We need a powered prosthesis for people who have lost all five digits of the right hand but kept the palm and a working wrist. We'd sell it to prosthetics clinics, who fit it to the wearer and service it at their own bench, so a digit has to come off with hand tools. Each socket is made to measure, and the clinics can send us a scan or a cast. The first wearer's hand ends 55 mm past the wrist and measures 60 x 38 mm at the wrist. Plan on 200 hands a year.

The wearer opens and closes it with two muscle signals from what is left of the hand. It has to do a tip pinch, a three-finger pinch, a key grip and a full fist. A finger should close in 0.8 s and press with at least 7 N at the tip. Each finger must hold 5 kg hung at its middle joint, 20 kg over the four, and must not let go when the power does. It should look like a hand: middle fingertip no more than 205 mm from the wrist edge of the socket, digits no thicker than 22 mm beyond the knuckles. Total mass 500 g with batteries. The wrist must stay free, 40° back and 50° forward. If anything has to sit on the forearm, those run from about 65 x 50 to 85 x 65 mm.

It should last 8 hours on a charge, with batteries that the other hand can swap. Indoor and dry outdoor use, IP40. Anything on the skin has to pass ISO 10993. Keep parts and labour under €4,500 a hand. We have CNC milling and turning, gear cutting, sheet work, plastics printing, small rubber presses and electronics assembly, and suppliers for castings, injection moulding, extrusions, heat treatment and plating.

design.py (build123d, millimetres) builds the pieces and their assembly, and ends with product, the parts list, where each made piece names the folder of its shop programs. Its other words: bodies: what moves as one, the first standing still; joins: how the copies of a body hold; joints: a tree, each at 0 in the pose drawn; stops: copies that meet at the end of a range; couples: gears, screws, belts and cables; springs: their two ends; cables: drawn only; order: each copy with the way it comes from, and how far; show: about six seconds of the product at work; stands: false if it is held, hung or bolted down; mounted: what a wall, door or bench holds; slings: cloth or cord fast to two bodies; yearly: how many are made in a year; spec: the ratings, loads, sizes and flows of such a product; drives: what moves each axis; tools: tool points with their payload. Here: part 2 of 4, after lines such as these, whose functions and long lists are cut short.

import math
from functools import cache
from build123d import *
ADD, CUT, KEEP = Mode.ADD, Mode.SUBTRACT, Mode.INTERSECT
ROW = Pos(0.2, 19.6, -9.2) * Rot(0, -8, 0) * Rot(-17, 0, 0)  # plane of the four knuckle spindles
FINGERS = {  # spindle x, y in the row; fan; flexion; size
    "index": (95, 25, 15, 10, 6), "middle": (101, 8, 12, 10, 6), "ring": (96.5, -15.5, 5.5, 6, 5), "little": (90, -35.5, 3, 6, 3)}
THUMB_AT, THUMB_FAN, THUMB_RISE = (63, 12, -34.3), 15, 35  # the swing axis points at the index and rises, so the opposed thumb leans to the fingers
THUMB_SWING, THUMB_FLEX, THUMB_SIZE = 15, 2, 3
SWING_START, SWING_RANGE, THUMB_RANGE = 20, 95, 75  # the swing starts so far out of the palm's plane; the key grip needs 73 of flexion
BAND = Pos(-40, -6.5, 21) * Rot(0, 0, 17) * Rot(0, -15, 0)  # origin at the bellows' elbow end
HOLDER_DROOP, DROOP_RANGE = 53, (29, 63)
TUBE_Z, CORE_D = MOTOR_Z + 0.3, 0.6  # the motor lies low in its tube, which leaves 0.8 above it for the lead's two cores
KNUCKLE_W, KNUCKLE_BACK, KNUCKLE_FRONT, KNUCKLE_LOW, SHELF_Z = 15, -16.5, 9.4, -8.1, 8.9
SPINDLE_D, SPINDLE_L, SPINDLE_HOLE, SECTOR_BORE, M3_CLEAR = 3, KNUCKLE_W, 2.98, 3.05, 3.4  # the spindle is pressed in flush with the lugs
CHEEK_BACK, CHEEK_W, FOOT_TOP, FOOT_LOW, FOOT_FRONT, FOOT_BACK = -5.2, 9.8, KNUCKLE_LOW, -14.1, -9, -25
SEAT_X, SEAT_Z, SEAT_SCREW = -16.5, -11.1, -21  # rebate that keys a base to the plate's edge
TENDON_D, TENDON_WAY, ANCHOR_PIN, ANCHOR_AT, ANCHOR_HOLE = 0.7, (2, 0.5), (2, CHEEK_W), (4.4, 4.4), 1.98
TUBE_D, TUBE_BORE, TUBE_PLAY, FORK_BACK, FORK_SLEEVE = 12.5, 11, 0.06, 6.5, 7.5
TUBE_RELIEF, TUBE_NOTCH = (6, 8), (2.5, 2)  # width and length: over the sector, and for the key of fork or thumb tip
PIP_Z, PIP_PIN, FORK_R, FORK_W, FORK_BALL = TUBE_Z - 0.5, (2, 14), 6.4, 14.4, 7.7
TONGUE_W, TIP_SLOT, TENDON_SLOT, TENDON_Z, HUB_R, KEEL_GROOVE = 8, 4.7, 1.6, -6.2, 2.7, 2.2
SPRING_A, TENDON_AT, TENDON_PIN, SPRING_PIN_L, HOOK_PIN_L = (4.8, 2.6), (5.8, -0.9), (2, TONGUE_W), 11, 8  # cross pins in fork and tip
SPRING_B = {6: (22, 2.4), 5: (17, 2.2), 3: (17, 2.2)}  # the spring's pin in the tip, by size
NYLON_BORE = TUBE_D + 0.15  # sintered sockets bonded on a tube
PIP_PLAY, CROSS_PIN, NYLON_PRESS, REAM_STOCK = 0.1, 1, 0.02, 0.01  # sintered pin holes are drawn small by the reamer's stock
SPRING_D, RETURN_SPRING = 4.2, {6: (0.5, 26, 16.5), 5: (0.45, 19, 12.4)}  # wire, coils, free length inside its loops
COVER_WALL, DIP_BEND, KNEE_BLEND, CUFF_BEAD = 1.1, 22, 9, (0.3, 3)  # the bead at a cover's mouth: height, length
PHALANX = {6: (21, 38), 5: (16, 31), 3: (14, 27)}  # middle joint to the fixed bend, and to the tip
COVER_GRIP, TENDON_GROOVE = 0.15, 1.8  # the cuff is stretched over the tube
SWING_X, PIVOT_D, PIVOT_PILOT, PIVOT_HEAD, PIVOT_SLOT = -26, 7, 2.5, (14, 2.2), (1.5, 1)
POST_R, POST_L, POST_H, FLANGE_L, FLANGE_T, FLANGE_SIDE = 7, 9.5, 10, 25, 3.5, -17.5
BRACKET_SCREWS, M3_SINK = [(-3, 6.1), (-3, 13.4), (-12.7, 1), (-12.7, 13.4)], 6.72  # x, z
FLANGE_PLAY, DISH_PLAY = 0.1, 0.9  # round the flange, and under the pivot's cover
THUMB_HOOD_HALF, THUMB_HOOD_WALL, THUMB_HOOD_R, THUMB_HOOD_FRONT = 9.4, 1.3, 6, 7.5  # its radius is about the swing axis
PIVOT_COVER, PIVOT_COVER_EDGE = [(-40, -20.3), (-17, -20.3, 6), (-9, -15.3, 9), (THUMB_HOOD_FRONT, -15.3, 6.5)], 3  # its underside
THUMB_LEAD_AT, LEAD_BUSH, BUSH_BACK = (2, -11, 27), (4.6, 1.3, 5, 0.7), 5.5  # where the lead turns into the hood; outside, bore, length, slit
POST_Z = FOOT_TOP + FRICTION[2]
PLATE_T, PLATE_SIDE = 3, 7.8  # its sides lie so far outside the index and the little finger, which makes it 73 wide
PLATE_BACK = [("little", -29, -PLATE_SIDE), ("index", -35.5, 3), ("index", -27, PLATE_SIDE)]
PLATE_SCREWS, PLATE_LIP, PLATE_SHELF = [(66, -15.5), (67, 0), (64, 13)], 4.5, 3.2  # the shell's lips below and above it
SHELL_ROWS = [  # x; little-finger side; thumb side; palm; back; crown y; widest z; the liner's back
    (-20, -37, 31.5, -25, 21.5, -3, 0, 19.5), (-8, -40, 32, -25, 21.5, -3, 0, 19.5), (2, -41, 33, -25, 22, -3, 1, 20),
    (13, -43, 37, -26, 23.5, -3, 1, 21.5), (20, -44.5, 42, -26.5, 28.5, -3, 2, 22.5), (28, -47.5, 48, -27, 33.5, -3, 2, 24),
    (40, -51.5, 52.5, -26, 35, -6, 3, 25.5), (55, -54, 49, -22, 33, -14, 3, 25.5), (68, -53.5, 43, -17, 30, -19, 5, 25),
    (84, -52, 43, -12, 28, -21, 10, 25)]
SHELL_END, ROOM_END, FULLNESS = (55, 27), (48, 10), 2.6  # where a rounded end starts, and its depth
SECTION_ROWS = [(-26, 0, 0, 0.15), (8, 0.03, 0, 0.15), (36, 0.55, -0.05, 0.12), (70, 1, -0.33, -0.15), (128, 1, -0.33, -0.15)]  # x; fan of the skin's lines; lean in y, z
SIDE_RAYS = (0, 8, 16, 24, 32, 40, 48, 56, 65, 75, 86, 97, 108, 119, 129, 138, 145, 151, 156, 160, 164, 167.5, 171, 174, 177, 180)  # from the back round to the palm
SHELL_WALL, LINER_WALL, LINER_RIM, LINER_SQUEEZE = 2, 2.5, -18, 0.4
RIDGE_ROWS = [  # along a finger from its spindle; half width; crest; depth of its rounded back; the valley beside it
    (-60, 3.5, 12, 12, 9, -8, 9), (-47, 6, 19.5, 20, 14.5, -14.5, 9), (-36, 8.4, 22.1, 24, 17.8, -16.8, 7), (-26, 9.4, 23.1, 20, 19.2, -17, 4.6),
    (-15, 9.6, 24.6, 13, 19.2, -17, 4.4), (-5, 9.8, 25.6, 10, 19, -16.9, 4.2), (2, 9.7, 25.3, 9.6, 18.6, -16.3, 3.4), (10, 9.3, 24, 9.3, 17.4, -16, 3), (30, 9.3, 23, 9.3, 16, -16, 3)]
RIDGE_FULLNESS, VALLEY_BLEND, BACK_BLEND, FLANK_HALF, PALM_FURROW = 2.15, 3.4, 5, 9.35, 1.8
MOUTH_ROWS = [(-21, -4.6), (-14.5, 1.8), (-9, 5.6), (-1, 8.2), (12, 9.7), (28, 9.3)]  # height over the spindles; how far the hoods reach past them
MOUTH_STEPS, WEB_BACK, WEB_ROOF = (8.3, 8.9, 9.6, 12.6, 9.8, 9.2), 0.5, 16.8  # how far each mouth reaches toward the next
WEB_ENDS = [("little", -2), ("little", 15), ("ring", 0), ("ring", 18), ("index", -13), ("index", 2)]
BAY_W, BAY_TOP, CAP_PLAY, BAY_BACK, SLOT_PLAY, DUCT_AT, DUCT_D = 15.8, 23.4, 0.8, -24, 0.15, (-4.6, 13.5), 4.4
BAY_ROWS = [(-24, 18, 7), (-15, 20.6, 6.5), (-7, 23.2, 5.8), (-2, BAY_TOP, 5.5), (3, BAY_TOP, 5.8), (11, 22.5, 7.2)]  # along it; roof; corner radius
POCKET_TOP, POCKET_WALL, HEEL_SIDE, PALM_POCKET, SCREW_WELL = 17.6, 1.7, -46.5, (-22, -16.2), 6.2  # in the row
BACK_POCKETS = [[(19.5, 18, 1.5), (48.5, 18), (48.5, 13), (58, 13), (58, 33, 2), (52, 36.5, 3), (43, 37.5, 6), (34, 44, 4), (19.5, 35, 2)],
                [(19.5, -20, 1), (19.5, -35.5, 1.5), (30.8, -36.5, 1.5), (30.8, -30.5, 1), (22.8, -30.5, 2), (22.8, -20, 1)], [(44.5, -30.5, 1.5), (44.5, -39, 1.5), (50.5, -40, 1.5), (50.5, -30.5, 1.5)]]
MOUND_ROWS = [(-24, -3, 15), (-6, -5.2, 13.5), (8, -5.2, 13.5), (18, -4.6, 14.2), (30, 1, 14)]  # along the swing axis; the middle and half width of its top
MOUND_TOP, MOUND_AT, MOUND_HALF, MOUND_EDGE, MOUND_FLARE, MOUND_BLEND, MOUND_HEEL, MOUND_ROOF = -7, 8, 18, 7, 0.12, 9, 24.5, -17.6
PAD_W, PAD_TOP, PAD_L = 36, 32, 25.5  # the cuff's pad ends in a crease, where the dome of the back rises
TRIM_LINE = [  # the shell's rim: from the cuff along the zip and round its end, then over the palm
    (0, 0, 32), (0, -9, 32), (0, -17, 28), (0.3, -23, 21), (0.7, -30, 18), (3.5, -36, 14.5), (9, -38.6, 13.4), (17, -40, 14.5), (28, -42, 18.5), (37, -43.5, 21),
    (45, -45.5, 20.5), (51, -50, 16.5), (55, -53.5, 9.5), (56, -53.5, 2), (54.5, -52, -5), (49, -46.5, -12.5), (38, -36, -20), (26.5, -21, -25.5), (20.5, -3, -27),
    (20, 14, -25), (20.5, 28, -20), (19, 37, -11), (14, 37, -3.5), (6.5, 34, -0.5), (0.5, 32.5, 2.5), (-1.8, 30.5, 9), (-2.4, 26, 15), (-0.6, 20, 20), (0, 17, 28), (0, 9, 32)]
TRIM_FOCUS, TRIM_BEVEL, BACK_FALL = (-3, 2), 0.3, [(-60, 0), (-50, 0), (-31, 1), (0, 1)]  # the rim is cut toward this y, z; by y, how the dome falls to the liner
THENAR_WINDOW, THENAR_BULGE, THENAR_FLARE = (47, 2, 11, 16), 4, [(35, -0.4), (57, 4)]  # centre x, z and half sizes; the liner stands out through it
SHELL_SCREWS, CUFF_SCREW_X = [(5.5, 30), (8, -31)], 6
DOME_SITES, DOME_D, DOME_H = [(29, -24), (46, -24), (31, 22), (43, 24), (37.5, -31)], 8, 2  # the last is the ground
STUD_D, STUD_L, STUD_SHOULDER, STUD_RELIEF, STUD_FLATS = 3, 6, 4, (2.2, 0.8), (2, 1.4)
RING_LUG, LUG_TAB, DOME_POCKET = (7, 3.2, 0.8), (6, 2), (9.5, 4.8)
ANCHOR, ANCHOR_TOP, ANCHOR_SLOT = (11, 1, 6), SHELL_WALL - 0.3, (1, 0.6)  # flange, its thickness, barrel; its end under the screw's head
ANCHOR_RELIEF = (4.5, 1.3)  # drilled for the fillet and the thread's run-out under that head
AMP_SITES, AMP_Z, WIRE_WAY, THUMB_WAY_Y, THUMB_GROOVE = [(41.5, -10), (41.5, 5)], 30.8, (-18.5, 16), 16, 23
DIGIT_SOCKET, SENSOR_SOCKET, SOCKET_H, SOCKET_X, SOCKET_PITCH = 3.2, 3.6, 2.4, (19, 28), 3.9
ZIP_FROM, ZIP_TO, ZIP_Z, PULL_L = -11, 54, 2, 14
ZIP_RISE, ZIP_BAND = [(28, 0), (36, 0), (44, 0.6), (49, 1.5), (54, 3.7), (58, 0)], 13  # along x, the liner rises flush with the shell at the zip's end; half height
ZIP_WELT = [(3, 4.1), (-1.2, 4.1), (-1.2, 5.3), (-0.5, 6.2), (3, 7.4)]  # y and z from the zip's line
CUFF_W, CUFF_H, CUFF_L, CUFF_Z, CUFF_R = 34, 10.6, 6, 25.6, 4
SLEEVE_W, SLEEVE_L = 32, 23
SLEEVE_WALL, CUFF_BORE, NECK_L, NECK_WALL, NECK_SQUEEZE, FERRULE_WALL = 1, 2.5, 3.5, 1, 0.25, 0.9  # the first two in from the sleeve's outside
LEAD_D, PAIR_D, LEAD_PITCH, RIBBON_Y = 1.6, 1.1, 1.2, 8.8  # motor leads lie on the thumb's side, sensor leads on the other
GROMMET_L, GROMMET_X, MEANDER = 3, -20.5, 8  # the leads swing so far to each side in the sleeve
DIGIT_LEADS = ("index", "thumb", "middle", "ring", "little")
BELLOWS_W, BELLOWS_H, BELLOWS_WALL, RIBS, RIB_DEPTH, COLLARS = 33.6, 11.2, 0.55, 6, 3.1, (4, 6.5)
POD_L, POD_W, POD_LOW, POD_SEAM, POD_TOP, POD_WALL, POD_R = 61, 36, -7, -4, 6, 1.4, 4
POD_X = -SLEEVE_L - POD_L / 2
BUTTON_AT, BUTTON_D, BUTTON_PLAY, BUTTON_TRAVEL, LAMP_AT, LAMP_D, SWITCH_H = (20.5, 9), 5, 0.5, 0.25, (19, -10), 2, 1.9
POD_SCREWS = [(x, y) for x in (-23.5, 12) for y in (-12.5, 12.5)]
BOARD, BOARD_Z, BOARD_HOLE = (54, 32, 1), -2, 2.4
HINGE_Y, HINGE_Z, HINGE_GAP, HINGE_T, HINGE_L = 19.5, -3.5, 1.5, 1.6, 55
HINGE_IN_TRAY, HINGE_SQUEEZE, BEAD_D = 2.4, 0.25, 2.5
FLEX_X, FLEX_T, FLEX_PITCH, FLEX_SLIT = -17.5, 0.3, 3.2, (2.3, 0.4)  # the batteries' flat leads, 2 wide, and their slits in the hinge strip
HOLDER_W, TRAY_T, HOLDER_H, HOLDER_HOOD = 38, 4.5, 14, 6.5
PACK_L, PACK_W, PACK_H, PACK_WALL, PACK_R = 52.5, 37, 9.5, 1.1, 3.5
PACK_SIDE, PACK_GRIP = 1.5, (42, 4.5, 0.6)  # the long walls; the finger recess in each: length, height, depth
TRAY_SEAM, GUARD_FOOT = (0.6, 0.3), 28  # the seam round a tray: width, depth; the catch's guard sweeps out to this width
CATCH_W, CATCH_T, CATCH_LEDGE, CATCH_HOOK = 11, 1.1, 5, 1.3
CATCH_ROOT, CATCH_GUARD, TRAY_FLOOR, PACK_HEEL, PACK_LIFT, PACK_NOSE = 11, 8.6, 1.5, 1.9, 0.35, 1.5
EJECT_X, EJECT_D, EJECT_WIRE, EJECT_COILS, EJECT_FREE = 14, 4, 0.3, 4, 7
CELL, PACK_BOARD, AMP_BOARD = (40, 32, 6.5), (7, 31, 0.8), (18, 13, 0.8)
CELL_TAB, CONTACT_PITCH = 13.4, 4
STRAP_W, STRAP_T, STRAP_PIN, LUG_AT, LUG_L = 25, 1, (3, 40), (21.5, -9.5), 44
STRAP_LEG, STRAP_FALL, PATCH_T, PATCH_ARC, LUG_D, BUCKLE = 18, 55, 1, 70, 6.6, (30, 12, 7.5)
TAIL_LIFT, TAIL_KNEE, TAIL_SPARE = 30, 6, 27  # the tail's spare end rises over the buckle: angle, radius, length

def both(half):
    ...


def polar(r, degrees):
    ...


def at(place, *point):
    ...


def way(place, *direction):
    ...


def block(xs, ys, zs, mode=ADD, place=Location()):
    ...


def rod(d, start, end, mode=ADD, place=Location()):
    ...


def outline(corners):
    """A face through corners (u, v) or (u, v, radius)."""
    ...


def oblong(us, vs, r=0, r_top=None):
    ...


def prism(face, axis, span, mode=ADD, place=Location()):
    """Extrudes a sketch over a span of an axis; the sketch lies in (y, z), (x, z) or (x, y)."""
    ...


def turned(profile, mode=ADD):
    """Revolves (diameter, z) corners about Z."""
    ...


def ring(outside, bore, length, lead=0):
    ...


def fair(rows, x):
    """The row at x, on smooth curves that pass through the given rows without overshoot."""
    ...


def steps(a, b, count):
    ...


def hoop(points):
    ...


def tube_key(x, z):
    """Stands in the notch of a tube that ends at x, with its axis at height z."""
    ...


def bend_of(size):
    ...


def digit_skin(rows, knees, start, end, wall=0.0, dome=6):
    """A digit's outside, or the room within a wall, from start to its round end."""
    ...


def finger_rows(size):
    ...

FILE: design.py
def make_fork():
    """Caps the motor tube, keyed to it; origin on the middle joint. The tendon is laid sideways into the keel's open groove,
    and its pull keeps it on the groove's rounded roof."""
    z, seat, roof = TUBE_Z - PIP_Z, -FORK_BACK - 1, TENDON_Z + TENDON_D / 2
    back, keel = seat - FORK_SLEEVE, roof - 1.7
    with BuildPart() as fork:
        with Locations((0, 0, z)):
            Sphere(FORK_BALL, rotation=(0, 90, 0))
        rod(FORK_W, (back, 0, z), (0, 0, z))
        prism(outline([(back, -8), (seat + 0.6, -8), (seat + 0.6, -4.6), (1.8, -4.6, 4), (FORK_R, 1.4, 2), (FORK_R, FORK_R, 4), (0, FORK_R), (-5, 8), (back, 8)]), "Y", both(FORK_W / 2 + 0.1), KEEP)
        prism(outline([(-3.8, -5.2), (-1.9, keel), (1.9, keel), (3.8, -5.2)]), "X", (back, seat))
        rod(NYLON_BORE, (back, 0, z), (seat, 0, z), CUT)
        tube_key(seat, z)
        block((-FORK_BACK, 9), both(TONGUE_W / 2 + 0.25), both(9), CUT)
        prism(outline([(back - 1, keel - 1), (-4, keel - 1), (-4, roof + 1.6), (seat + 0.2, roof, 4), (back - 1, roof)]), "Y", both(KEEL_GROOVE / 2), CUT)
        block((back, seat - TUBE_NOTCH[1]), both(KEEL_GROOVE / 2), (keel, 0), CUT)
        rod(PIP_PIN[0] - NYLON_PRESS - REAM_STOCK, (0, -9, 0), (0, 9, 0), CUT)
        rod(CROSS_PIN - NYLON_PRESS - REAM_STOCK, (SPRING_A[0], -9, SPRING_A[1]), (SPRING_A[0], 9, SPRING_A[1]), CUT)
    return fork.part


def make_fingertip(size):
    """Middle and last phalanx in one; the spring lies in its wide slot, the tendon in the narrow one below, clear of the hub."""
    end, bight = SPRING_B[size][0] + 2, TENDON_AT[0] + 2.2
    with BuildSketch() as groove:
        add(outline([(-6, -9), (bight + 7, -9), (bight, -1), (bight, 2), (-6, 2)]))
        Circle(HUB_R, mode=CUT)
    with BuildPart() as tip:
        add(digit_skin(finger_rows(size), [(PHALANX[size][0], DIP_BEND)], 7.5, PHALANX[size][1], COVER_WALL - COVER_GRIP / 2))
        prism(outline([(7, -2), (10.2, -3.2), (14, -8), (7, -8)]), "Y", both(9), CUT)
        prism(outline([(-3.5, -4.6, 3.5), (4, -4.6, 4), (7, -3.5), (11, -2.6), (11, 2.8), (-3.5, 3, 3.4)]), "Y", both(TONGUE_W / 2))
        prism(outline([(-4, 0.2), (1.6, 0.2), (2.4, 0.6), (bight - 1, 0.6), (bight + 1, -0.2), (end, -0.2), (end, 9), (-4, 9)]), "Y", both(TIP_SLOT / 2), CUT)
        prism(groove.face(), "Y", both(TENDON_SLOT / 2), CUT)
        rod(PIP_PIN[0] + PIP_PLAY - REAM_STOCK, (0, -9, 0), (0, 9, 0), CUT)
        for (x, z), d in ((SPRING_B[size], CROSS_PIN), (TENDON_AT, TENDON_PIN[0])):
            rod(d - NYLON_PRESS - REAM_STOCK, (x, -9, z), (x, 9, z), CUT)
    return tip.part


def spring_ends(size):
    """Where the return spring's hooks bear on their pins, in the fork's frame."""
    a, b = Vector(SPRING_A[0], 0, SPRING_A[1]), at(Rot(0, bend_of(size), 0), SPRING_B[size][0], 0, SPRING_B[size][1])
    pin = (b - a).normalized() * CROSS_PIN / 2
    return a - pin, b + pin


def make_return_spring(size):
    """Wound with 1.4 and 0.9 N of initial tension, the long and the short one hold the open joint with 11 and 7 N mm, twice what their covers ask.
    The closed finger draws them to 5.9 and 4.5 N: at most 760 MPa in a loop, of 950 in fatigue, and 550 in the coils, of 735."""
    a, b = spring_ends(size)
    return ring(SPRING_D, SPRING_D - 2 * RETURN_SPRING[size][0], (b - a).length)


# ======== Socket
SEATS = {name: ROW * Pos(x, y, 0) * Rot(0, 0, fan) for name, (x, y, fan, _, _) in FINGERS.items()}
BRACKET = Pos(THUMB_AT) * Rot(0, 0, THUMB_FAN) * Rot(0, -THUMB_RISE, 0) * Plane((0, 0, 0), (0, 1, 0), (-1, 0, 0)).location
SEATS["thumb"] = BRACKET * Rot(0, 0, SWING_START + THUMB_SWING) * Pos(-SWING_X, 0, 0)
ROW_AXES, BRACKET_AXES = ([tuple(v) for v in (place.position, way(place, 1, 0, 0), way(place, 0, 1, 0), way(place, 0, 0, 1))] for place in (ROW, BRACKET))


def local(axes, x, y, z):
    (x0, y0, z0), *ways = axes
    return [(x - x0) * a + (y - y0) * b + (z - z0) * c for a, b, c in ways]


def norm(power, *sizes):
    return sum(abs(v) ** power for v in sizes) ** (1 / power)


def blend(a, b, radius):
    """Two depths joined with a fillet."""
    return min(a, b) - max(radius - abs(a - b), 0) ** 2 / (4 * radius)


@cache
def shell_row(x):
    return fair(SHELL_ROWS, x)


def socket_depth(x, y, z, wall, end, liner=False):
    """About how far a point lies outside the socket's rounded body, taken a wall further in."""
    y0, y1, z0, z1, crown, mid, liner_back = shell_row(x)
    z1 = liner_back + SHELL_WALL + (0 if liner else (z1 - liner_back - SHELL_WALL) * fair(BACK_FALL, y)[0])
    across = norm(FULLNESS, (y - crown) / (abs((y1 if y > crown else y0) - crown) - wall), (z - mid) / (abs((z1 if z > mid else z0) - mid) - wall))
    return 26 * (norm(3, across, max(x - end[0], 0) / end[1]) - 1)


def rounded(a, b, radius):
    """What two depths share, with its edge rounded."""
    return math.hypot(max(a + radius, 0), max(b + radius, 0)) + min(max(a, b) + radius, 0) - radius


def knuckles_depth(u, v, w):
    """Four ridges rise narrow from the back of the hand, swell over the knuckles and close on the fingers; the palm runs on below them."""
    ridges, sides, rows = 99, [], []
    for fx, fy, fan, _, _ in FINGERS.values():
        c, s = polar(1, fan)
        along, side = (u - fx) * c + (v - fy) * s, (v - fy) * c - (u - fx) * s
        half, crest, deep, valley, palm, edge = fair(RIDGE_ROWS, along)
        half = min(half, FLANK_HALF + (half - FLANK_HALF) * min(max(w / TUBE_Z, 0), 1))
        ridge = 10 * (norm(RIDGE_FULLNESS, side / half, max(w - crest + deep, 0) / deep) - 1)
        ridges = blend(ridges, rounded(ridge, palm - w, edge), VALLEY_BLEND / 2)
        sides.append(side)
        rows.append((1 / (100 + side * side) ** 2, valley, palm))
    valley, palm = (sum(row[0] * row[k] for row in rows) / sum(row[0] for row in rows) for k in (1, 2))
    web = rounded(max(w - valley, palm + PALM_FURROW - w), max(sides[0], -sides[-1]), 3)
    return blend(ridges, web, VALLEY_BLEND) + max(SHELL_END[0] + 7 - u, 0) ** 2 / 40


def mound_depth(*point):
    """The ball of the thumb, which beds the bracket's flange."""
    x, y, z = local(BRACKET_AXES, *point)
    middle, half = fair(MOUND_ROWS, z)
    half += MOUND_EDGE - 2 + MOUND_FLARE * max(MOUND_TOP - y, 0)
    plan = half * (norm(2.6, (x - middle) / half, (z - MOUND_AT) / (MOUND_HALF + MOUND_EDGE - 1)) - 1)
    return -blend(-rounded(plan, max(y - MOUND_TOP, -45 - y), MOUND_EDGE), point[0] - MOUND_HEEL, MOUND_EDGE)


def shell_depth(x, y, z):
    """The socket with the knuckles, the cuff's pad and the ball of the thumb blended on."""
    pad = 6 * (norm(3, max(abs(y) - PAD_W / 2 + 6, 0) / 6, max(z - PAD_TOP + 6, -z, 0) / 6, max(x - PAD_L + 18, 0) / 18) - 1)
    body = blend(socket_depth(x, y, z, 0, SHELL_END), knuckles_depth(*local(ROW_AXES, x, y, z)), BACK_BLEND)
    return blend(blend(body, pad, 4), mound_depth(x, y, z), MOUND_BLEND)


def room_depth(x, y, z):
    return socket_depth(x, y, z, SHELL_WALL, ROOM_END, True)


def liner_depth(x, y, z, wall=0):
    cx, cz, a, b = THENAR_WINDOW
    bulge = THENAR_BULGE * max(1 - norm(2, (x - cx) / a, (z - cz) / b) ** 2, 0) ** 2 * min(max(y / 40, 0), 1) ** 4
    bulge -= fair(ZIP_RISE, x)[0] * max(1 - ((z - ZIP_Z) / ZIP_BAND) ** 2, 0) ** 2 * min(max(-y / 44, 0), 1) ** 4
    return socket_depth(x, y - bulge, z, SHELL_WALL + wall, (ROOM_END[0], ROOM_END[1] - wall), True)


def reach(depth, start, direction):
    """Where a ray from inside meets a surface."""
    low, high = 0, 75
    for _ in range(18):
        t = (low + high) / 2
        point = [p + t * d for p, d in zip(start, direction)]
        low, high = (t, high) if depth(*point) < 0 else (low, t)
    return Vector(point)


def seat_on(depth, x, y):
    """A place on the back of a surface, with Z along its normal."""
    p = reach(depth, (x, y, 2), (0, 0, 1))
    normal = Vector([depth(*(p + d)) - depth(*(p - d)) for d in (Vector(1, 0, 0), Vector(0, 1, 0), Vector(0, 0, 1))]).normalized()
    return Plane(p, Vector(0, 1, 0).cross(normal), normal).location


@cache
def shell_skin():
    """Its sections lean, so that they cross the ball of the thumb and the bulge beside the little finger at a slant."""
    sections = []
    for x in steps(SECTION_ROWS[0][0], SECTION_ROWS[-1][0], 52):
        spread, lean_y, lean_z = fair(SECTION_ROWS, x)
        ahead = lambda y, z: lean_y * y + lean_z * z
        lines = [at(ROW, x, fy + (x + lean_y * fy - fx) * math.tan(math.radians(fan)), 9) * spread + Vector(x, 12 - 8 * k, 15) * (1 - spread)
                 for k, (fx, fy, fan, _, _) in enumerate(FINGERS.values())]
        spine = lambda count: [a + (b - a) * t for a, b in zip(lines, lines[1:]) for t in steps(0, 1, count)[:-1]][1:]
        up, middle = 90 + ROW.orientation.X * spread, (lines[1] + lines[2]) / 2
        rays = [(lines[0], up - a) for a in SIDE_RAYS[::-1]] + [(p, up) for p in spine(9)] + [(lines[-1], up + a) for a in SIDE_RAYS] + [(p, up + 180) for p in spine(6)[::-1]]
        sections.append(hoop([reach(shell_depth, (x + ahead(p.Y - middle.Y, p.Z - middle.Z), p.Y, p.Z), (ahead(*polar(1, a)), *polar(1, a))) for p, a in rays[-23:] + rays[:-23]]))
    return Solid.make_loft(sections)


def socket_loft(depth, start, end, count=24):
    sections = []
    dome = [end[0] + end[1] * (1 - f ** 3) ** (1 / 3) for f in (0.99, 0.93, 0.82, 0.68, 0.52, 0.36)]
    for x in steps(start, end[0], 11) + dome:
        crown, mid = shell_row(x)[4:6]
        rays = [Vector(0, 1.5 * u, v).normalized() for u, v in (polar(1, 360 * k / count - 90) for k in range(count))]
        sections.append(hoop([reach(depth, (x, crown, mid), tuple(ray)) for ray in rays]))
    return Solid.make_loft(sections)


def liner_skin(wall=0, past=0):
    return socket_loft(lambda *p: liner_depth(*p, wall), LINER_RIM - past, (ROOM_END[0], ROOM_END[1] - wall))


def row_point(name, x, y):
    fx, fy, fan = FINGERS[name][:3]
    return tuple(at(Pos(fx, fy) * Rot(0, 0, fan), x, y, 0))[:2]


def stepped_edge(x, half, first, last):
    """A line across the row that lies at x in each finger's frame; half: its reach to each side of each finger."""
    sides = [(first, -half[0]), *zip(half[1:5:2], (-h for h in half[2:5:2])), (half[5], -last)]
    return [row_point(name, x, y) for name, pair in zip(FINGERS, sides) for y in pair]


def plate_back(play=0.0):
    return [row_point(name, x - play, y + math.copysign(play, y)) for name, x, y in PLATE_BACK]


def plate_outline():
    return outline((stepped_edge(SEAT_X, (7.7, 7.7, 8, 8, 8, 8), PLATE_SIDE, PLATE_SIDE) + plate_back())[::-1])


PLATE_HOLES = [row_point(name, SEAT_SCREW, 0) for name in FINGERS] + PLATE_SCREWS


def make_mounting_plate():
    with BuildPart() as plate:
        prism(plate_outline(), "Z", (0, PLATE_T))
        with Locations(*PLATE_HOLES):
            Hole(1.5)
    return plate.part


SCREW_SEATS = [seat_on(liner_depth, x, y) for x, y in SHELL_SCREWS]
DOME_SEATS = [seat_on(liner_depth, x, y) * Rot(0, 0, -math.copysign(90, y)) for x, y in DOME_SITES]


def over_liner(x, y, rise):
    return reach(liner_depth, (x, y, 2), (0, 0, 1)) + Vector(0, 0, rise)


DUCTS = {  # each lead's way from the wire way over the liner to its digit; its plug passes through
    name: [over_liner(*start, 1.6), *map(Vector, between), *(at(SEATS[name], BAY_BACK + x, *DUCT_AT) for x in (-5, 4))]
    for name, start, between in (("index", (48, 12), [(56, 15, 25)]), ("middle", (50, 7), []), ("ring", (50, 0), []), ("little", (49, -12), []))}
THUMB_WAY = [Vector(58.5, THUMB_WAY_Y, z) for z in (24, -13)] + [at(BRACKET, *THUMB_LEAD_AT)]  # down a groove in front of the liner, and under the bracket
THUMB_DUCT = Plane(THUMB_WAY[2], z_dir=THUMB_WAY[2] - THUMB_WAY[1]).location * Pos(0, 0, -BUSH_BACK)  # its mouth


def beyond_rim():
    """What is trimmed off at the wrist, along the zip and over the heel of the palm."""
    line = [Vector(p) for p in TRIM_LINE]
    run = [0]
    for a, b in zip(line, line[1:] + line[:1]):
        run.append(run[-1] + (b - a).length)
    inner, outer = ([(focus := Vector(p.X * (1 - TRIM_BEVEL), *TRIM_FOCUS)) + (p - focus) * f for p in line] for f in (0.45, 1.3))
    rings = [[Vector(-40, p.Y, p.Z) for p in inner], inner, outer, [Vector(-45, p.Y, p.Z) for p in outer]]
    edges = [Edge.make_spline(points, periodic=True, parameters=run) for points in rings]
    return Solid(Shell([Face(Wire([edges[0]])), *[Face.make_surface_from_curves(a, b) for a, b in zip(edges, edges[1:])], Face(Wire([edges[-1]]))])).fix()


def beyond_mouths():
    """What is trimmed off at the fingers: the hoods end in steps, and their rim curves back to the palm, clear of the closed digits."""
    first, *corners, last = stepped_edge(0, MOUTH_STEPS, 16, 16)
    edge = outline([first, *[(*corner, 1.1) for corner in corners], last, (170, -60), (170, 70)]).outer_wire()
    return Solid.make_loft([edge.moved(ROW * Pos(*polar(fair(MOUTH_ROWS, w)[0], 9), w)) for w in steps(MOUTH_ROWS[0][0], MOUTH_ROWS[-1][0], 10)])


def thenar_window():
    """The window at the thumb's root flares toward the palm, where the skin falls away."""
    x, z, long, high = THENAR_WINDOW
    with BuildPart() as window:
        for y, flare in THENAR_FLARE:
            with BuildSketch(Plane.XZ.offset(-y)):
                with Locations((x, z - flare)):
                    Ellipse(long, high + flare)
        loft(ruled=True)
    return window.part


def shell_pockets():
    """Hollow the dome of the back, the bulge beside the little finger and the room behind the bays, whose back wall carries the plate. Rings round the domes back the liner."""
    rear, end, shelf = ROOM_END[0] + 2, (SHELL_END[0], SHELL_END[1] - POCKET_WALL), SEAT_Z + PLATE_T + PLATE_SHELF
    front = stepped_edge(BAY_BACK - POCKET_WALL, (7.5, 5.5, 7.5, 8, 7.5, 9.6), 4.5, 8)
    behind_bays = outline(front + [(rear, front[-1][1]), (rear, front[0][1] - 6)])
    with BuildPart() as pockets:
        prism(outline([(-100, -60), (PALM_POCKET[0], -60), (*PALM_POCKET, 2), (HEEL_SIDE, PALM_POCKET[1], 2), (HEEL_SIDE, 60), (-100, 60)]), "X", (0, 100), ADD, ROW)
        prism(behind_bays, "Z", (shelf + 4, 50), ADD, ROW)
        block((rear + 2, 100), both(70), both(40), KEEP)
        rod(SCREW_WELL + 3, (SEAT_SCREW, 0, SEAT_Z), (SEAT_SCREW, 0, -50), CUT, SEATS["little"])
        for corners in BACK_POCKETS:
            prism(outline(corners), "Z", (8, 39))
        for x, y in DOME_SITES:
            if y > 0:
                prism(oblong([x + d for d in both(DOME_POCKET[0] / 2 + 1.3)], (0, y + DOME_POCKET[0] / 2 + 1.3), 0, DOME_POCKET[0] / 2 + 1), "Z", (0, 40), CUT)
        add(socket_loft(lambda *p: socket_depth(*p, POCKET_WALL, end), BACK_POCKETS[0][0][0] - 2, end, 40), mode=KEEP)
        prism(behind_bays, "Z", (shelf, POCKET_TOP), ADD, ROW)
    return pockets.part


def mound_pocket():
    """Hollows the ball of the thumb up to the plate's lip; the thumb's lead runs in an open groove of its floor until its duct is well covered."""
    depth = lambda *p: mound_depth(*p) + SHELL_WALL
    sections = [hoop([reach(depth, tuple(at(BRACKET, -4, y, 12)), tuple(way(BRACKET * Rot(0, a, 0), 0, 0, -1))) for a in range(0, 360, 15)]) for y in steps(MOUND_ROOF, MOUND_ROOF - 16, 3)]
    start, end = THUMB_WAY[1:]
    with BuildPart() as pocket:
        add(Solid.make_loft(sections))
        block((0, ROOM_END[0] + ROOM_END[1] - 2), both(70), (-70, PALM_POCKET[1] - 0.6), KEEP, ROW)
        block((0, 100), (-70, THUMB_WAY_Y + 1), both(70), KEEP)
        block(both(DUCT_D / 2 - 0.3), (0, 6), (2, THUMB_GROOVE), ADD, Plane(start, (end - start).cross(way(BRACKET, 0, 1, 0)), end - start).location)
    return pocket.part


def wire_way():
    """Takes the cuff's tongue, sockets, leads and amplifiers; pockets beside it take the domes' nuts."""
    roof, front = CUFF_Z + CUFF_H / 2 - 1.3, THUMB_WAY[0].X + 1
    x0, x1 = (AMP_SITES[0][0] + x for x in both(AMP_BOARD[0] / 2 + 0.5))
    with BuildPart() as room:
        prism(outline([(SOCKET_X[1] - 2, 15), (SOCKET_X[1] - 2, roof - 1.5), (x0, AMP_Z + 0.2), (x1 + 2, AMP_Z + 0.2), (x1 + 2, 15)]), "Y", both(20))
        prism(oblong(WIRE_WAY, (10, AMP_Z), 0, 1.5), "X", (0, front), KEEP)
        prism(oblong(both(CUFF_W / 2 - 1.8), (CUFF_Z - 8, roof), 2), "X", (-4, x0))
        prism(outline([(ROOM_END[0], -18), (53.5, -21.5), (front, -13), (front, 5), (ROOM_END[0], 5)]), "Y", [THUMB_WAY_Y + y for y in both(DUCT_D / 2 - 0.3)])
        for seat in DOME_SEATS:
            x, y, z = seat.position
            rod(DOME_POCKET[0], (x, y, z - 4), (x, y, z + DOME_POCKET[1]))
            block((x - LUG_TAB[1], x + LUG_TAB[1]), (0, y), (z - 3, z + DOME_POCKET[1] - 0.2))
    return room.part


def thumb_bed():
    """The pocket of the bracket's flange with its inserts, the dish that the pivot's cover turns in, and the mouth of the lead's duct."""
    (x, y, z), low = THUMB_LEAD_AT, PIVOT_COVER[0][1] - DISH_PLAY
    with BuildPart() as dish:
        with BuildSketch(Plane.XY.offset(low)):
            SlotCenterPoint(polar(-SWING_X / 2, SWING_START), (0, 0), 2 * (THUMB_HOOD_HALF + DISH_PLAY))
        extrude(amount=POST_Z + 1 - low)
        fillet(dish.faces().sort_by(Axis.Z)[0].edges(), PIVOT_COVER_EDGE + DISH_PLAY)
    with BuildPart() as bed:
        block((FLANGE_SIDE - FLANGE_PLAY, POST_R + FLANGE_PLAY), (-POST_H, 0), (POST_Z - FLANGE_PLAY, POST_Z + FLANGE_L + FLANGE_PLAY))
        add(dish.part)
        for u, v in BRACKET_SCREWS:
            rod(4, (u, -POST_H, v), (u, -POST_H - 6, v))
        prism(oblong((x - 3, x + 3.4), (z - BUSH_BACK + 0.8, z + 1.6), 1), "Y", (y - 4, 0))
    return bed.part


def lead_ducts():
    """Through the back wall of each bay, and under the thumb's bracket."""
    with BuildPart() as ducts:
        for *_, start, end in (*DUCTS.values(), THUMB_WAY):
            rod(DUCT_D, start, end)
    return ducts.part


def shell_holes():
    """For the screws of plate, cuff and liner."""
    with BuildPart() as holes:
        for x, y in PLATE_SCREWS:
            rod(M3_CLEAR, (x, y, SEAT_Z - PLATE_LIP), (x, y, SEAT_Z + PLATE_T + 1.5), ADD, ROW)
            rod(SCREW_WELL, (x, y, SEAT_Z - PLATE_LIP), (x, y, -40), ADD, ROW)
        rod(4.3, (CUFF_SCREW_X, 0, CUFF_Z), (CUFF_SCREW_X, 0, 40))
        rod(8.2, (CUFF_SCREW_X, 0, PAD_TOP - 0.3), (CUFF_SCREW_X, 0, 40))
        for seat in SCREW_SEATS:
            rod(ANCHOR[2] + 0.4, (0, 0, -2), (0, 0, 6), ADD, seat)
            rod(8.2, (0, 0, ANCHOR_TOP), (0, 0, 6), ADD, seat)
    return holes.part


def make_shell():
    """Lies on the back of the liner, presses the domes on the skin, and shuts plate and digit bases in. The heel of its palm is cut back, so the hand goes in
    aslant from the zip's side, spreading only the unzipped silicone; the zip then closes the liner round the wrist, which holds the hand on."""
    with BuildPart() as shell:
        add(shell_skin())
        add([beyond_rim(), beyond_mouths(), thenar_window()], mode=CUT)
        block((2 * SECTION_ROWS[0][0], LINER_RIM + 2), both(40), both(40), CUT)
        add([socket_loft(room_depth, LINER_RIM, ROOM_END), knuckle_room().moved(ROW)], mode=CUT)
        add([shell_pockets(), mound_pocket()], mode=CUT)
        add([wire_way(), thumb_bed().moved(BRACKET)], mode=CUT)
        add([lead_ducts(), shell_holes()], mode=CUT)
    return shell.part

def knuckle_room():
    """Four bays that are open only at the front, where the plate and then the digits slide in; each digit's screw is reached through the palm."""
    low, high = SEAT_Z - SLOT_PLAY, SEAT_Z + PLATE_T + SLOT_PLAY
    across = lambda x: stepped_edge(x, (7,) * 6, 2, 2)
    bay = Solid.make_loft([oblong(both(BAY_W / 2), (low + 1, top), 0, r).outer_wire().moved(Plane.YZ.offset(x).location) for x, top, r in BAY_ROWS], ruled=True)
    with BuildPart() as room:
        prism(outline(stepped_edge(BAY_BACK + 2, (7,) * 6, *[PLATE_SIDE + SLOT_PLAY] * 2) + plate_back(SLOT_PLAY)), "Z", (low, high))
        prism(outline(across(BAY_BACK + 1) + across(BAY_ROWS[-1][0] - 1)[::-1]), "Z", (low, high))
        prism(outline(across(BAY_BACK + 1) + [row_point(name, WEB_BACK, y) for name, y in WEB_ENDS]), "Z", (low, WEB_ROOF))
        for x, y, fan, _, _ in FINGERS.values():
            seat = Pos(x, y) * Rot(0, 0, fan)
            add(bay.moved(seat))
            block((FOOT_BACK - 0.5, BAY_ROWS[-1][0] - 0.5), both(KNUCKLE_W / 2 + 0.25), (FOOT_LOW - SLOT_PLAY, low + 2), ADD, seat)
            rod(SCREW_WELL, (SEAT_SCREW, 0, SEAT_Z), (SEAT_SCREW, 0, -40), ADD, seat)
    return room.part


LINER_HOLES = [(STUD_SHOULDER, seat) for seat in DOME_SEATS] + [(ANCHOR[2], seat) for seat in SCREW_SEATS]


def liner_slit():
    with BuildPart() as slit:
        block((LINER_RIM - 2, ZIP_TO - 4), (-60, -25), (ZIP_Z - 0.75, ZIP_Z + 0.75))
    return slit.part


def liner_outside():
    """A welt stands along each side of the zip."""
    with BuildPart() as outside:
        add(liner_skin())
        for side in both(1):
            add(Solid.make_loft([Wire.make_polygon([p + Vector(0, y, side * z) for y, z in ZIP_WELT]) for p in ZIP_LINE[:-1]], ruled=True))
    return outside.part


def make_liner():
    with BuildPart() as liner:
        add(liner_outside())
        add(liner_skin(LINER_WALL, 1), mode=CUT)
        add(liner_slit(), mode=CUT)
        for d, seat in LINER_HOLES:
            rod(d, (0, 0, -LINER_WALL - 1.5), (0, 0, 1), CUT, seat)
    return liner.part


def dome_profile():
    seat, (neck, relief) = LINER_WALL - LINER_SQUEEZE, STUD_RELIEF
    return [(STUD_D - 0.6, STUD_L), (STUD_D, STUD_L - 0.3), (STUD_D, seat + relief), (neck, seat + relief), (neck, seat),
            (STUD_SHOULDER, seat), (STUD_SHOULDER, 0), (DOME_D, 0), (DOME_D, -0.5)]


def make_electrode_dome():
    """Held by the flats on its stud while the nut seats the ring lug on its shoulder, which squeezes the liner by a sixth."""
    with BuildPart() as dome:
        with BuildSketch(Plane.XZ):
            with BuildLine():
                side = Polyline((0, -DOME_H), (0, STUD_L), *[(d / 2, z) for d, z in dome_profile()])
                TangentArc(side @ 0, side @ 1, tangent=(1, 0))
            make_face()
        revolve(axis=Axis.Z)
        for side in both(1):
            block(both(STUD_D), (side * STUD_FLATS[0] / 2, side * STUD_D), (STUD_L - STUD_FLATS[1], STUD_L), CUT)
    return dome.part


def anchor_profile():
    flange, thick, barrel = ANCHOR
    top = LINER_WALL + ANCHOR_TOP
    return [(barrel - 0.4, top), (barrel, top - 0.2), (barrel, 0), (flange, 0), (flange, -LINER_SQUEEZE), (barrel + 1, -thick)]


def make_liner_anchor():
    """Its barrel runs through liner and shell. Held by its slot while the screw's head seats on the barrel, which sinks the flange's thin edge in the liner
    and keeps the screw's tip from the skin."""
    (relief, deep), top = ANCHOR_RELIEF, anchor_profile()[0][1]
    with BuildPart() as anchor:
        turned([(4, top - deep - 0.1), (relief, top - deep), (relief, top), *anchor_profile(), (4, -ANCHOR[1])])
        block(both(ANCHOR[0]), both(ANCHOR_SLOT[0] / 2), (-ANCHOR[1], ANCHOR_SLOT[1] - ANCHOR[1]), CUT)
    return anchor.part


ZIP_LINE = [reach(liner_depth, (x, -10, ZIP_Z), (0, -1, 0)) for x in steps(ZIP_FROM, ZIP_TO, 10)]
SLIDER = Plane(ZIP_LINE[1], ZIP_LINE[2] - ZIP_LINE[0], (0, 0, 1)).location


def make_zip():
    """Tapes, closed chain and end stop."""
    with BuildPart() as zipper:
        for thick, half, line in ((0.4, 4, ZIP_LINE), (1, 1.8, ZIP_LINE), (2, 4, ZIP_LINE[-2:])):
            prism(outline([(p.X, p.Y - thick) for p in line] + [(p.X, p.Y) for p in line[::-1]]), "Z", (ZIP_Z - half, ZIP_Z + half))
    return zipper.part


def make_zip_slider():
    with BuildPart() as slider:
        prism(oblong(both(4.2), both(3.5), 1.2), "Y", (-2.6, -0.6))
        block(both(5), (-1.2, 0), both(1.9), CUT)
        prism(oblong((-PULL_L - 2, -2), both(2.8), 1.5), "X", both(0.7), ADD, Rot(0, 0, 4))
        rod(2.6, (-2, -PULL_L + 1, 0), (2, -PULL_L + 1, 0), CUT, Rot(0, 0, 4))
    return slider.part


# ======== Bellows
def flat_tube(width, height, inset=0):
    return oblong(both(width / 2 - inset), both(height / 2 - inset), CUFF_R - inset)


def make_bellows_ferrule():
    """Stands in a neck of the bellows and squeezes it by a quarter against the cuff's mouth, which holds some 30 N."""
    seat = SLEEVE_WALL + NECK_WALL - NECK_SQUEEZE
    with BuildPart() as ferrule:
        prism(flat_tube(SLEEVE_W, CUFF_H, seat), "X", both(NECK_L / 2))
        chamfer([edge for face in ferrule.faces().filter_by(Axis.X) for edge in face.edges()], 0.2)
        prism(flat_tube(SLEEVE_W, CUFF_H, seat + FERRULE_WALL), "X", both(NECK_L), CUT)
    return ferrule.part


def make_shell_cuff():
    """Its tongue lies under the shell's pad; the leads pass either side of the screw's boss to a row of sockets under its roof."""
    shoulder = NECK_L + GROMMET_L - CUFF_L
    with BuildPart() as cuff:
        prism(flat_tube(CUFF_W, CUFF_H), "X", (-CUFF_L, -0.3))
        prism(flat_tube(CUFF_W - 1, CUFF_H, 1.5), "X", (-1, sum(SOCKET_X) / 2))
        prism(outline([(CUFF_SCREW_X + 5, -CUFF_H), (CUFF_SCREW_X + 5, -2), (SOCKET_X[0], 1), (SOCKET_X[1], 1), (SOCKET_X[1], -CUFF_H)]), "Y", both(CUFF_W), CUT)
        prism(flat_tube(CUFF_W - 1, CUFF_H, CUFF_BORE), "X", (shoulder + 1, SOCKET_X[1]), CUT)
        for inset, end in ((CUFF_BORE + 0.5, shoulder + 1), (CUFF_BORE, shoulder), (SLEEVE_WALL, NECK_L - CUFF_L)):
            prism(flat_tube(SLEEVE_W, CUFF_H, inset), "X", (-CUFF_L, end), CUT)
        rod(8.5, (CUFF_SCREW_X, 0, -3), (CUFF_SCREW_X, 0, CUFF_H / 2 - 1.3))
        rod(5, (CUFF_SCREW_X, 0, -3), (CUFF_SCREW_X, 0, CUFF_H), CUT)
    return cuff.part


def make_pod_cuff():
    """A flange holds it between the pod's cover and base; the leads' slack lies inside it."""
    with BuildPart() as cuff:
        prism(flat_tube(SLEEVE_W, CUFF_H), "X", (-SLEEVE_L + 0.1, 0))
        block((-SLEEVE_L - POD_WALL - 0.2, -SLEEVE_L + 1), both(12), both(3.7))
        block((-SLEEVE_L - POD_WALL - 1.6, -SLEEVE_L - POD_WALL - 0.2), both(13.6), both(3.7))
        prism(flat_tube(SLEEVE_W, CUFF_H, CUFF_BORE), "X", (GROMMET_X - GROMMET_L / 2, 0), CUT)
        prism(flat_tube(SLEEVE_W, CUFF_H, SLEEVE_WALL), "X", (GROMMET_X + GROMMET_L / 2, -NECK_L - 1.2), CUT)
        prism(flat_tube(SLEEVE_W, CUFF_H, SLEEVE_WALL), "X", (-NECK_L, 0), CUT)
        prism(oblong(both(10.8), both(2.7), 1), "X", both(30), CUT)
    return cuff.part


def make_cable_grommet():
    """Grips the two ribbons of leads at each end of their slack; they are slid in sideways, plugs and all."""
    with BuildPart() as grommet:
        prism(flat_tube(SLEEVE_W, CUFF_H, CUFF_BORE), "X", both(GROMMET_L / 2))
        chamfer([edge for face in grommet.faces().filter_by(Axis.X) for edge in face.outer_wire().edges()], 0.6)
        for side, middle, count in ((1, 0, len(DIGIT_LEADS)), (-1, RIBBON_Y, len(AMP_SITES))):
            prism(oblong(sorted((side * (middle - count * LEAD_PITCH / 2), side * SLEEVE_W)), both(PAIR_D / 2 - 0.1), 0.4), "X", both(GROMMET_L), CUT)
    return grommet.part


def bellows_frame(t):
    """The bellows' section plane, from the pod's cuff (0) to the shell's (1)."""
    a, b, u, v = BAND.position, Vector(-CUFF_L, 0, CUFF_Z), way(BAND, 1, 0, 0), Vector(1, 0, 0)
    a, b = a + u * COLLARS[1], b - v * COLLARS[0]
    path = Edge.make_spline([a, b], [u, v])
    return Plane(path @ t, u * (1 - t) + v * t, (u * (1 - t) + v * t).cross(way(BAND, 0, 1, 0) * (1 - t) + Vector(0, t, 0))).location


def bellows_skin(inside=False, past=0):
    """Neck, collar, a fold to either side of each rib, collar and neck."""
    wall, first, last = BELLOWS_WALL * inside, bellows_frame(0), bellows_frame(1)
    flank, crest, root = wall - BELLOWS_WALL / 2, 0.7 - 0.6 * wall, 0.3 + 0.6 * wall
    down = [(flank + crest, wall), (flank, wall + crest), (flank, wall + RIB_DEPTH - root), (flank - root, wall + RIB_DEPTH)]
    neck = flat_tube(SLEEVE_W, CUFF_H, SLEEVE_WALL - NECK_SQUEEZE / 2 + NECK_WALL * inside)
    collar = [(-wall - s, flat_tube(BELLOWS_W, BELLOWS_H, wall + inset)) for s, inset in ((0.2, 0.6), (1, 0))]
    start, end = ([(frame * Pos(side * (long + s), 0, 0), section) for s, section in ((NECK_L + past, neck), (-wall, neck), *collar)]
                  for frame, side, long in ((first, -1, COLLARS[1]), (last, 1, COLLARS[0])))
    folds = [(bellows_frame((k + 0.5 + side / 4) / (RIBS + 1)) * Pos(side * s, 0, 0), flat_tube(BELLOWS_W, BELLOWS_H, inset))
             for k in range(RIBS + 1) for side in both(1) for s, inset in down[::-side]]
    return Solid.make_loft([section.outer_wire().moved(frame * Plane.YZ.location) for frame, section in start + folds + end[::-1]], ruled=True)


def make_bellows():
    """Thin silicone of 30 Shore A. Its folds take up 25 as moulded, are 60 long when laid flat and pack into 8.
    From 45 degrees of extension to 60 of flexion, no edge of them gets shorter than 13 or longer than 36."""
    with BuildPart() as bellows:
        add(bellows_skin())
        add(bellows_skin(True, 1), mode=CUT)
    return bellows.part


# ======== Forearm band
POD = BAND * Pos(POD_X, 0, 0)
HINGES = {side: Pos(0, side * HINGE_Y, HINGE_Z) * Rot(-side * HOLDER_DROOP, 0, 0) for side in (1, -1)}
HOLDERS = {side: HINGES[side] * Pos(0, side * (HINGE_GAP + HOLDER_W / 2), -HINGE_IN_TRAY) for side in HINGES}
PACK_X = HOLDER_HOOD + 0.3 + (PACK_L - POD_L) / 2
PACK_BOARD_X = -PACK_L / 2 + PACK_WALL + 0.3 + PACK_BOARD[0] / 2
CONTACT_X = PACK_X + PACK_BOARD_X


def pillow(xs, width, zs, corner, edge, mode=ADD):
    """A case with its long upper edges rounded, and a blend that runs over them round each end."""
    with BuildPart() as case:
        prism(oblong(both(width / 2), zs, 0, edge), "X", xs)
        fillet([rim for end in case.faces().filter_by(Axis.X) for rim in end.edges().sort_by(Axis.Z)[1:]], corner)
    add(case.part, mode=mode)


def make_pod_cover():
    with BuildPart() as cover:
        pillow(both(POD_L / 2), POD_W, (POD_SEAM, POD_TOP), 2.5, POD_R)
        pillow(both(POD_L / 2 - POD_WALL), POD_W - 2 * POD_WALL, (POD_SEAM, POD_TOP - POD_WALL), 1, POD_R - POD_WALL, CUT)
        block((POD_L / 2 - 2, POD_L), both(12.2), (POD_SEAM, 3.9), CUT)
        block(both(HINGE_L / 2 + 0.1), both(POD_W), (POD_SEAM, HINGE_Z + HINGE_T / 2 - HINGE_SQUEEZE), CUT)
        block([FLEX_X + x for x in both(FLEX_PITCH)], both(POD_W), (POD_SEAM, HINGE_Z + HINGE_T / 2), CUT)  # no squeeze where the leads slide
        for x, y in POD_SCREWS:
            rod(4.6, (x, y, BOARD_Z + BOARD[2]), (x, y, POD_TOP - POD_WALL + 0.2))
            rod(1.75, (x, y, BOARD_Z), (x, y, POD_TOP - 1), CUT)
        rod(BUTTON_D + 5, (*BUTTON_AT, POD_TOP - 2.4), (*BUTTON_AT, POD_TOP - 1))
        with Locations((*BUTTON_AT, POD_TOP + 11)):
            Sphere(12.2, mode=CUT)
        rod(BUTTON_D + 0.4, (*BUTTON_AT, 0), (*BUTTON_AT, POD_TOP), CUT)
        rod(LAMP_D - NYLON_PRESS - REAM_STOCK, (*LAMP_AT, 0), (*LAMP_AT, POD_TOP), CUT)
    return cover.part


def make_pod_base():
    half = POD_W / 2
    with BuildPart() as base:
        prism(oblong(both(POD_L / 2), both(half), 2.5), "Z", (POD_LOW, POD_SEAM))
        chamfer(base.faces().sort_by(Axis.Z)[0].edges(), 1)
        prism(oblong(both(POD_L / 2 - 8), both(10.5), 3), "Z", (POD_LOW - 1, POD_LOW))
        prism(oblong(both(POD_L / 2 - 3), both(half - 3), 2), "Z", (POD_LOW + 1.2, POD_SEAM), CUT)
        for x, y in POD_SCREWS:
            rod(6.4, (x, y, POD_LOW + 0.5), (x, y, POD_SEAM))
            rod(4.2, (x, y, POD_SEAM), (x, y, BOARD_Z))
            rod(BOARD_HOLE, (x, y, POD_LOW), (x, y, BOARD_Z), CUT)
            rod(4.5, (x, y, POD_LOW - 1), (x, y, POD_LOW + 1.9), CUT)
        for side in both(1):
            block(both(HINGE_L / 2 + 0.1), (side * (half - 3), side * half), (HINGE_Z - HINGE_T / 2, POD_SEAM), CUT)
    return base.part


def make_power_button():
    """It rests on the switch, with play above its flange."""
    low, flange = BOARD_Z + BOARD[2] + SWITCH_H, POD_TOP - 2.4 - BUTTON_PLAY
    with BuildPart() as button:
        turned([(0, low), (2.5, low), (2.5, flange - 1), (BUTTON_D + 2, flange - 1), (BUTTON_D + 2, flange), (BUTTON_D, flange),
                (BUTTON_D, POD_TOP + 0.2, 0.8), (0, POD_TOP + 0.2)])
    return button.part


def make_light_pipe():
    return ring(LAMP_D, 0, 5.5)


def board_outline(sizes):
    return oblong(both(sizes[0] / 2), both(sizes[1] / 2), 1)


def make_board(sizes, holes=()):
    with BuildPart() as board:
        prism(board_outline(sizes), "Z", (0, sizes[2]))
        for x, y in holes:
            rod(BOARD_HOLE, (x, y, 0), (x, y, sizes[2]), CUT)
    return board.part


def make_controller_board():
    return make_board(BOARD, POD_SCREWS)


def make_amplifier_board():
    return make_board(AMP_BOARD)


def make_battery_board():
    return make_board(PACK_BOARD)


def hinge_section():
    """An arch between two beaded legs; the origin is the hinge line."""
    clamp = HINGE_Y - POD_W / 2 + POD_WALL
    with BuildSketch() as section:
        add(oblong((-clamp, 0), both(HINGE_T / 2)))
        add(oblong((-clamp - 1.1, -clamp), (-HINGE_T / 2, 1.4)))
        add(oblong((0, HINGE_GAP + 2), both(HINGE_T / 2)).rotate(Axis.Z, -HOLDER_DROOP))
        with Locations(polar(HINGE_GAP + 2.4, -HOLDER_DROOP)):
            Circle(BEAD_D / 2)
        with Locations(polar(0.9, 90 - HOLDER_DROOP / 2)):
            Circle(1.4)
    return section.face()


def hinge_slits(length=6):
    """Two slits near each end follow the middle of the strip's wall, so that one strip serves either side."""
    (wide, high), r, lean = FLEX_SLIT, 2, math.tan(math.radians(HOLDER_DROOP / 2))
    (u, v), (du, dv) = polar(length, -HOLDER_DROOP), polar(1, 90 - HOLDER_DROOP)
    below, above = ([(-length, t), (t * lean, t, r + t), (u + t * du, v + t * dv)] for t in both(high / 2))
    with BuildPart() as slits:
        for x in (end + apart for end in both(FLEX_X) for apart in both(FLEX_PITCH / 2)):
            prism(outline(below + above[::-1]), "X", (x - wide / 2, x + wide / 2))
    return slits.part


def make_hinge_strip():
    """Its round bead is drawn stretched into the holder's keyhole. Each battery lead slides through a slit of its own, on the hinge line and shut off from the skin."""
    with BuildPart() as strip:
        prism(hinge_section(), "X", both(HINGE_L / 2))
        add(hinge_slits(), mode=CUT)
    return strip.part


def make_battery_holder(side):
    """A tray with a hood at the elbow end, a catch with a guard against overbending at the wrist end, and two strap lugs."""
    half, front, (lug_y, lug_z) = HOLDER_W / 2, PACK_X + PACK_L / 2 + 0.2, LUG_AT
    ledge, guard, gap = TRAY_T + CATCH_LEDGE + PACK_LIFT, front + CATCH_T + CATCH_HOOK + 0.4, CATCH_W / 2 + 0.6
    foot, (wide, deep) = GUARD_FOOT / 2, TRAY_SEAM
    with BuildPart() as shoulders:
        prism(outline([(front + 0.3, -foot), (POD_L / 2, -foot), (guard + 1.5, -gap - 1, 3), (guard + 1.5, gap + 1, 3), (POD_L / 2, foot), (front + 0.3, foot)]), "Z", (0.9, CATCH_GUARD))
        for hand in both(1):
            prism(oblong(sorted((hand * (gap + 1.8), hand * HOLDER_W)), (TRAY_T, 2 * HOLDER_H), 5), "X", both(POD_L), CUT)
    with BuildSketch() as seam:
        Rectangle(POD_L + 2, HOLDER_W + 2)
        RectangleRounded(POD_L - 2 * deep, HOLDER_W - 2 * deep, 3 - deep, mode=CUT)
    with BuildPart() as holder:
        pillow(both(POD_L / 2), HOLDER_W, (0, HOLDER_H), 3, POD_R)
        chamfer(holder.faces().sort_by(Axis.Z)[0].edges(), 0.9)
        prism(seam.face(), "Z", [HINGE_IN_TRAY + z for z in both(wide / 2)], CUT)
        block((HOLDER_HOOD - POD_L / 2, POD_L), both(HOLDER_W), (TRAY_T, HOLDER_H), CUT)
        block((2 - POD_L / 2, 0), both(11), (TRAY_T, TRAY_T + 3 + PACK_LIFT), CUT)
        prism(oblong(both(half - 3), (TRAY_T + 4.8, HOLDER_H - POD_WALL), 1), "X", (2 - POD_L / 2, 0), CUT)
        prism(oblong((-13, 25), (-14, 15.5), 2), "Z", (TRAY_FLOOR, TRAY_T), CUT)
        rod(EJECT_D - 2 * EJECT_WIRE - 0.1, (EJECT_X, 0, 0), (EJECT_X, 0, TRAY_FLOOR + 0.8))
        add(shoulders.part)
        block((front - CATCH_ROOT, guard), both(gap), (0, HOLDER_H), CUT)
        block((front - CATCH_ROOT, front + CATCH_T), both(CATCH_W / 2), (0, TRAY_FLOOR))
        prism(outline([(front - 2, 1), (front + CATCH_T, 1), (front + CATCH_T, ledge), (front + 4, ledge + 1.4, 0.4), (front + 3.5, ledge + 3.4, 0.4), (front + 0.9, ledge + 3.4),
                       (front - CATCH_HOOK, ledge + 0.4), (front - CATCH_HOOK, ledge), (front, ledge), (front, TRAY_FLOOR, 1.2), (front - 2, TRAY_FLOOR)]), "Y", both(CATCH_W / 2))
        prism(outline([(half - 9, 0.5), (lug_y - 2, lug_z - 1.2), (lug_y + 2, lug_z + 1.2), (half - 1.5, 0.5)]), "X", both(LUG_L / 2))
        rod(LUG_D, (-LUG_L / 2, lug_y, lug_z), (LUG_L / 2, lug_y, lug_z))
        block(both(STRAP_W / 2 + 0.7), (0, 30), (-20, lug_z + 3.6), CUT)
        rod(STRAP_PIN[0] - NYLON_PRESS - REAM_STOCK, (-LUG_L, lug_y, lug_z), (LUG_L, lug_y, lug_z), CUT)
        block((-POD_L, HINGE_L / 2), (-half - 1, 2 - half), (HINGE_IN_TRAY - HINGE_T / 2, HINGE_IN_TRAY + HINGE_T / 2), CUT)
        rod(BEAD_D - HINGE_SQUEEZE, (-POD_L, 2.4 - half, HINGE_IN_TRAY), (HINGE_L / 2, 2.4 - half, HINGE_IN_TRAY), CUT)
        block((CONTACT_X - 1.6, CONTACT_X + 1.6), both(4.1), (TRAY_T - 3, TRAY_T), CUT)
        for ys, top in (((2 - half, -3), HINGE_IN_TRAY + 0.5), ((6 - half, -3), TRAY_T)):
            block([FLEX_X + x for x in both(FLEX_PITCH)], ys, (HINGE_IN_TRAY - 0.5, top), CUT)
        if side < 0:
            mirror(about=Plane.XZ, mode=Mode.REPLACE)
    return holder.part


def make_eject_spring():
    """Lifts a released battery clear of its catch with 1.4 N; its end coil is bonded on a peg. Drawn as its envelope."""
    return ring(EJECT_D, EJECT_D - 2 * EJECT_WIRE, TRAY_T - TRAY_FLOOR)


def make_spring_contact():
    with BuildPart() as contact:
        block(both(1.5), both(4), (-3, 0))
        for y in both(CONTACT_PITCH / 2):
            rod(1.1, (0, y, 0), (0, y, 1))
    return contact.part


def make_battery_case():
    front, (long, high, deep) = PACK_L / 2, PACK_GRIP
    with BuildPart() as case:
        pillow(both(front), PACK_W, (0, PACK_H), 2.5, PACK_R)
        pillow(both(front - PACK_WALL), PACK_W - 2 * PACK_SIDE, (0, PACK_H - PACK_WALL), 1.4, PACK_R - PACK_SIDE, CUT)
        for side in both(1):
            prism(oblong(both(long / 2), (-1, high), 0, 1), "Y", (side * (PACK_W / 2 - deep), side * PACK_W), CUT)
        block((front - 2.8, front - 0.8), both(CATCH_W / 2 + 2), (0, PACK_H - 0.9))
        block((front - 1.8, front), both(CATCH_W / 2 + 1), (CATCH_LEDGE, PACK_H), CUT)
        prism(outline([(front - PACK_NOSE, 0), (front, 0), (front, PACK_NOSE)]), "Y", both(CATCH_W / 2 + 1), CUT)
        prism(outline([(-front - PACK_HEEL, 1.4), (0.5 - front, 0.6), (0.5 - front, 3), (-front - PACK_HEEL, 3)]), "Y", both(10.7))
        block((PACK_BOARD_X - 0.85, PACK_BOARD_X + 0.85), both(2.35), (PACK_H - 2, PACK_H), CUT)
    return case.part


def make_battery_lid():
    with BuildPart() as lid:
        prism(oblong(both(PACK_L / 2 - PACK_WALL - 0.15), both(PACK_W / 2 - PACK_SIDE - 0.15), 1.4), "Z", (0, 1))
        block((PACK_L / 2 - 2.95, PACK_L), both(CATCH_W / 2 + 2.15), (0, 1), CUT)
        block((PACK_BOARD_X - 2.9, PACK_BOARD_X + 2), (-CONTACT_PITCH, 2 * CONTACT_PITCH), (0, 1), CUT)  # plus, minus and the charger's thermistor pad
    return lid.part


def make_battery_window():
    with BuildPart() as window:
        block(both(0.7), both(2.2), (3, PACK_H))
        block(both(1.4), both(3), (PACK_H - PACK_WALL - 0.8, PACK_H - PACK_WALL))
    return window.part


def make_cell():
    with BuildPart() as cell:
        prism(oblong(both(CELL[1] / 2), (0, CELL[2]), 1.5), "X", (0, CELL[0]))
    return cell.part


STRAP_PIN_AT = at(HOLDERS[1], 0, *LUG_AT)
STRAP_LOOP = STRAP_PIN[0] / 2 + STRAP_T / 2
STRAP_R = (STRAP_PIN_AT.Y - polar(STRAP_LEG, STRAP_FALL)[0]) / polar(1, STRAP_FALL)[1] - STRAP_LOOP
STRAP_LOW = STRAP_PIN_AT.Z - polar(STRAP_LEG, STRAP_FALL)[1] + polar(STRAP_R + STRAP_LOOP, STRAP_FALL)[0] - STRAP_R
TAIL_R, PIN_REACH = STRAP_R + STRAP_T + PATCH_T, math.hypot(STRAP_LEG, STRAP_R + STRAP_LOOP)
TAIL_LEG = math.sqrt(PIN_REACH ** 2 - (TAIL_R - STRAP_LOOP) ** 2)
TAIL_TURN = math.degrees(math.asin(TAIL_LEG / PIN_REACH) - math.asin(STRAP_LEG / PIN_REACH))
TAIL_ARC = 2 * STRAP_FALL - TAIL_TURN - TAIL_LIFT
TAIL_RISE = (STRAP_R + STRAP_LOOP + (BUCKLE[2] + STRAP_T) / 2 - TAIL_KNEE - polar(TAIL_R - TAIL_KNEE, TAIL_LIFT)[0]) / polar(1, TAIL_LIFT)[1]
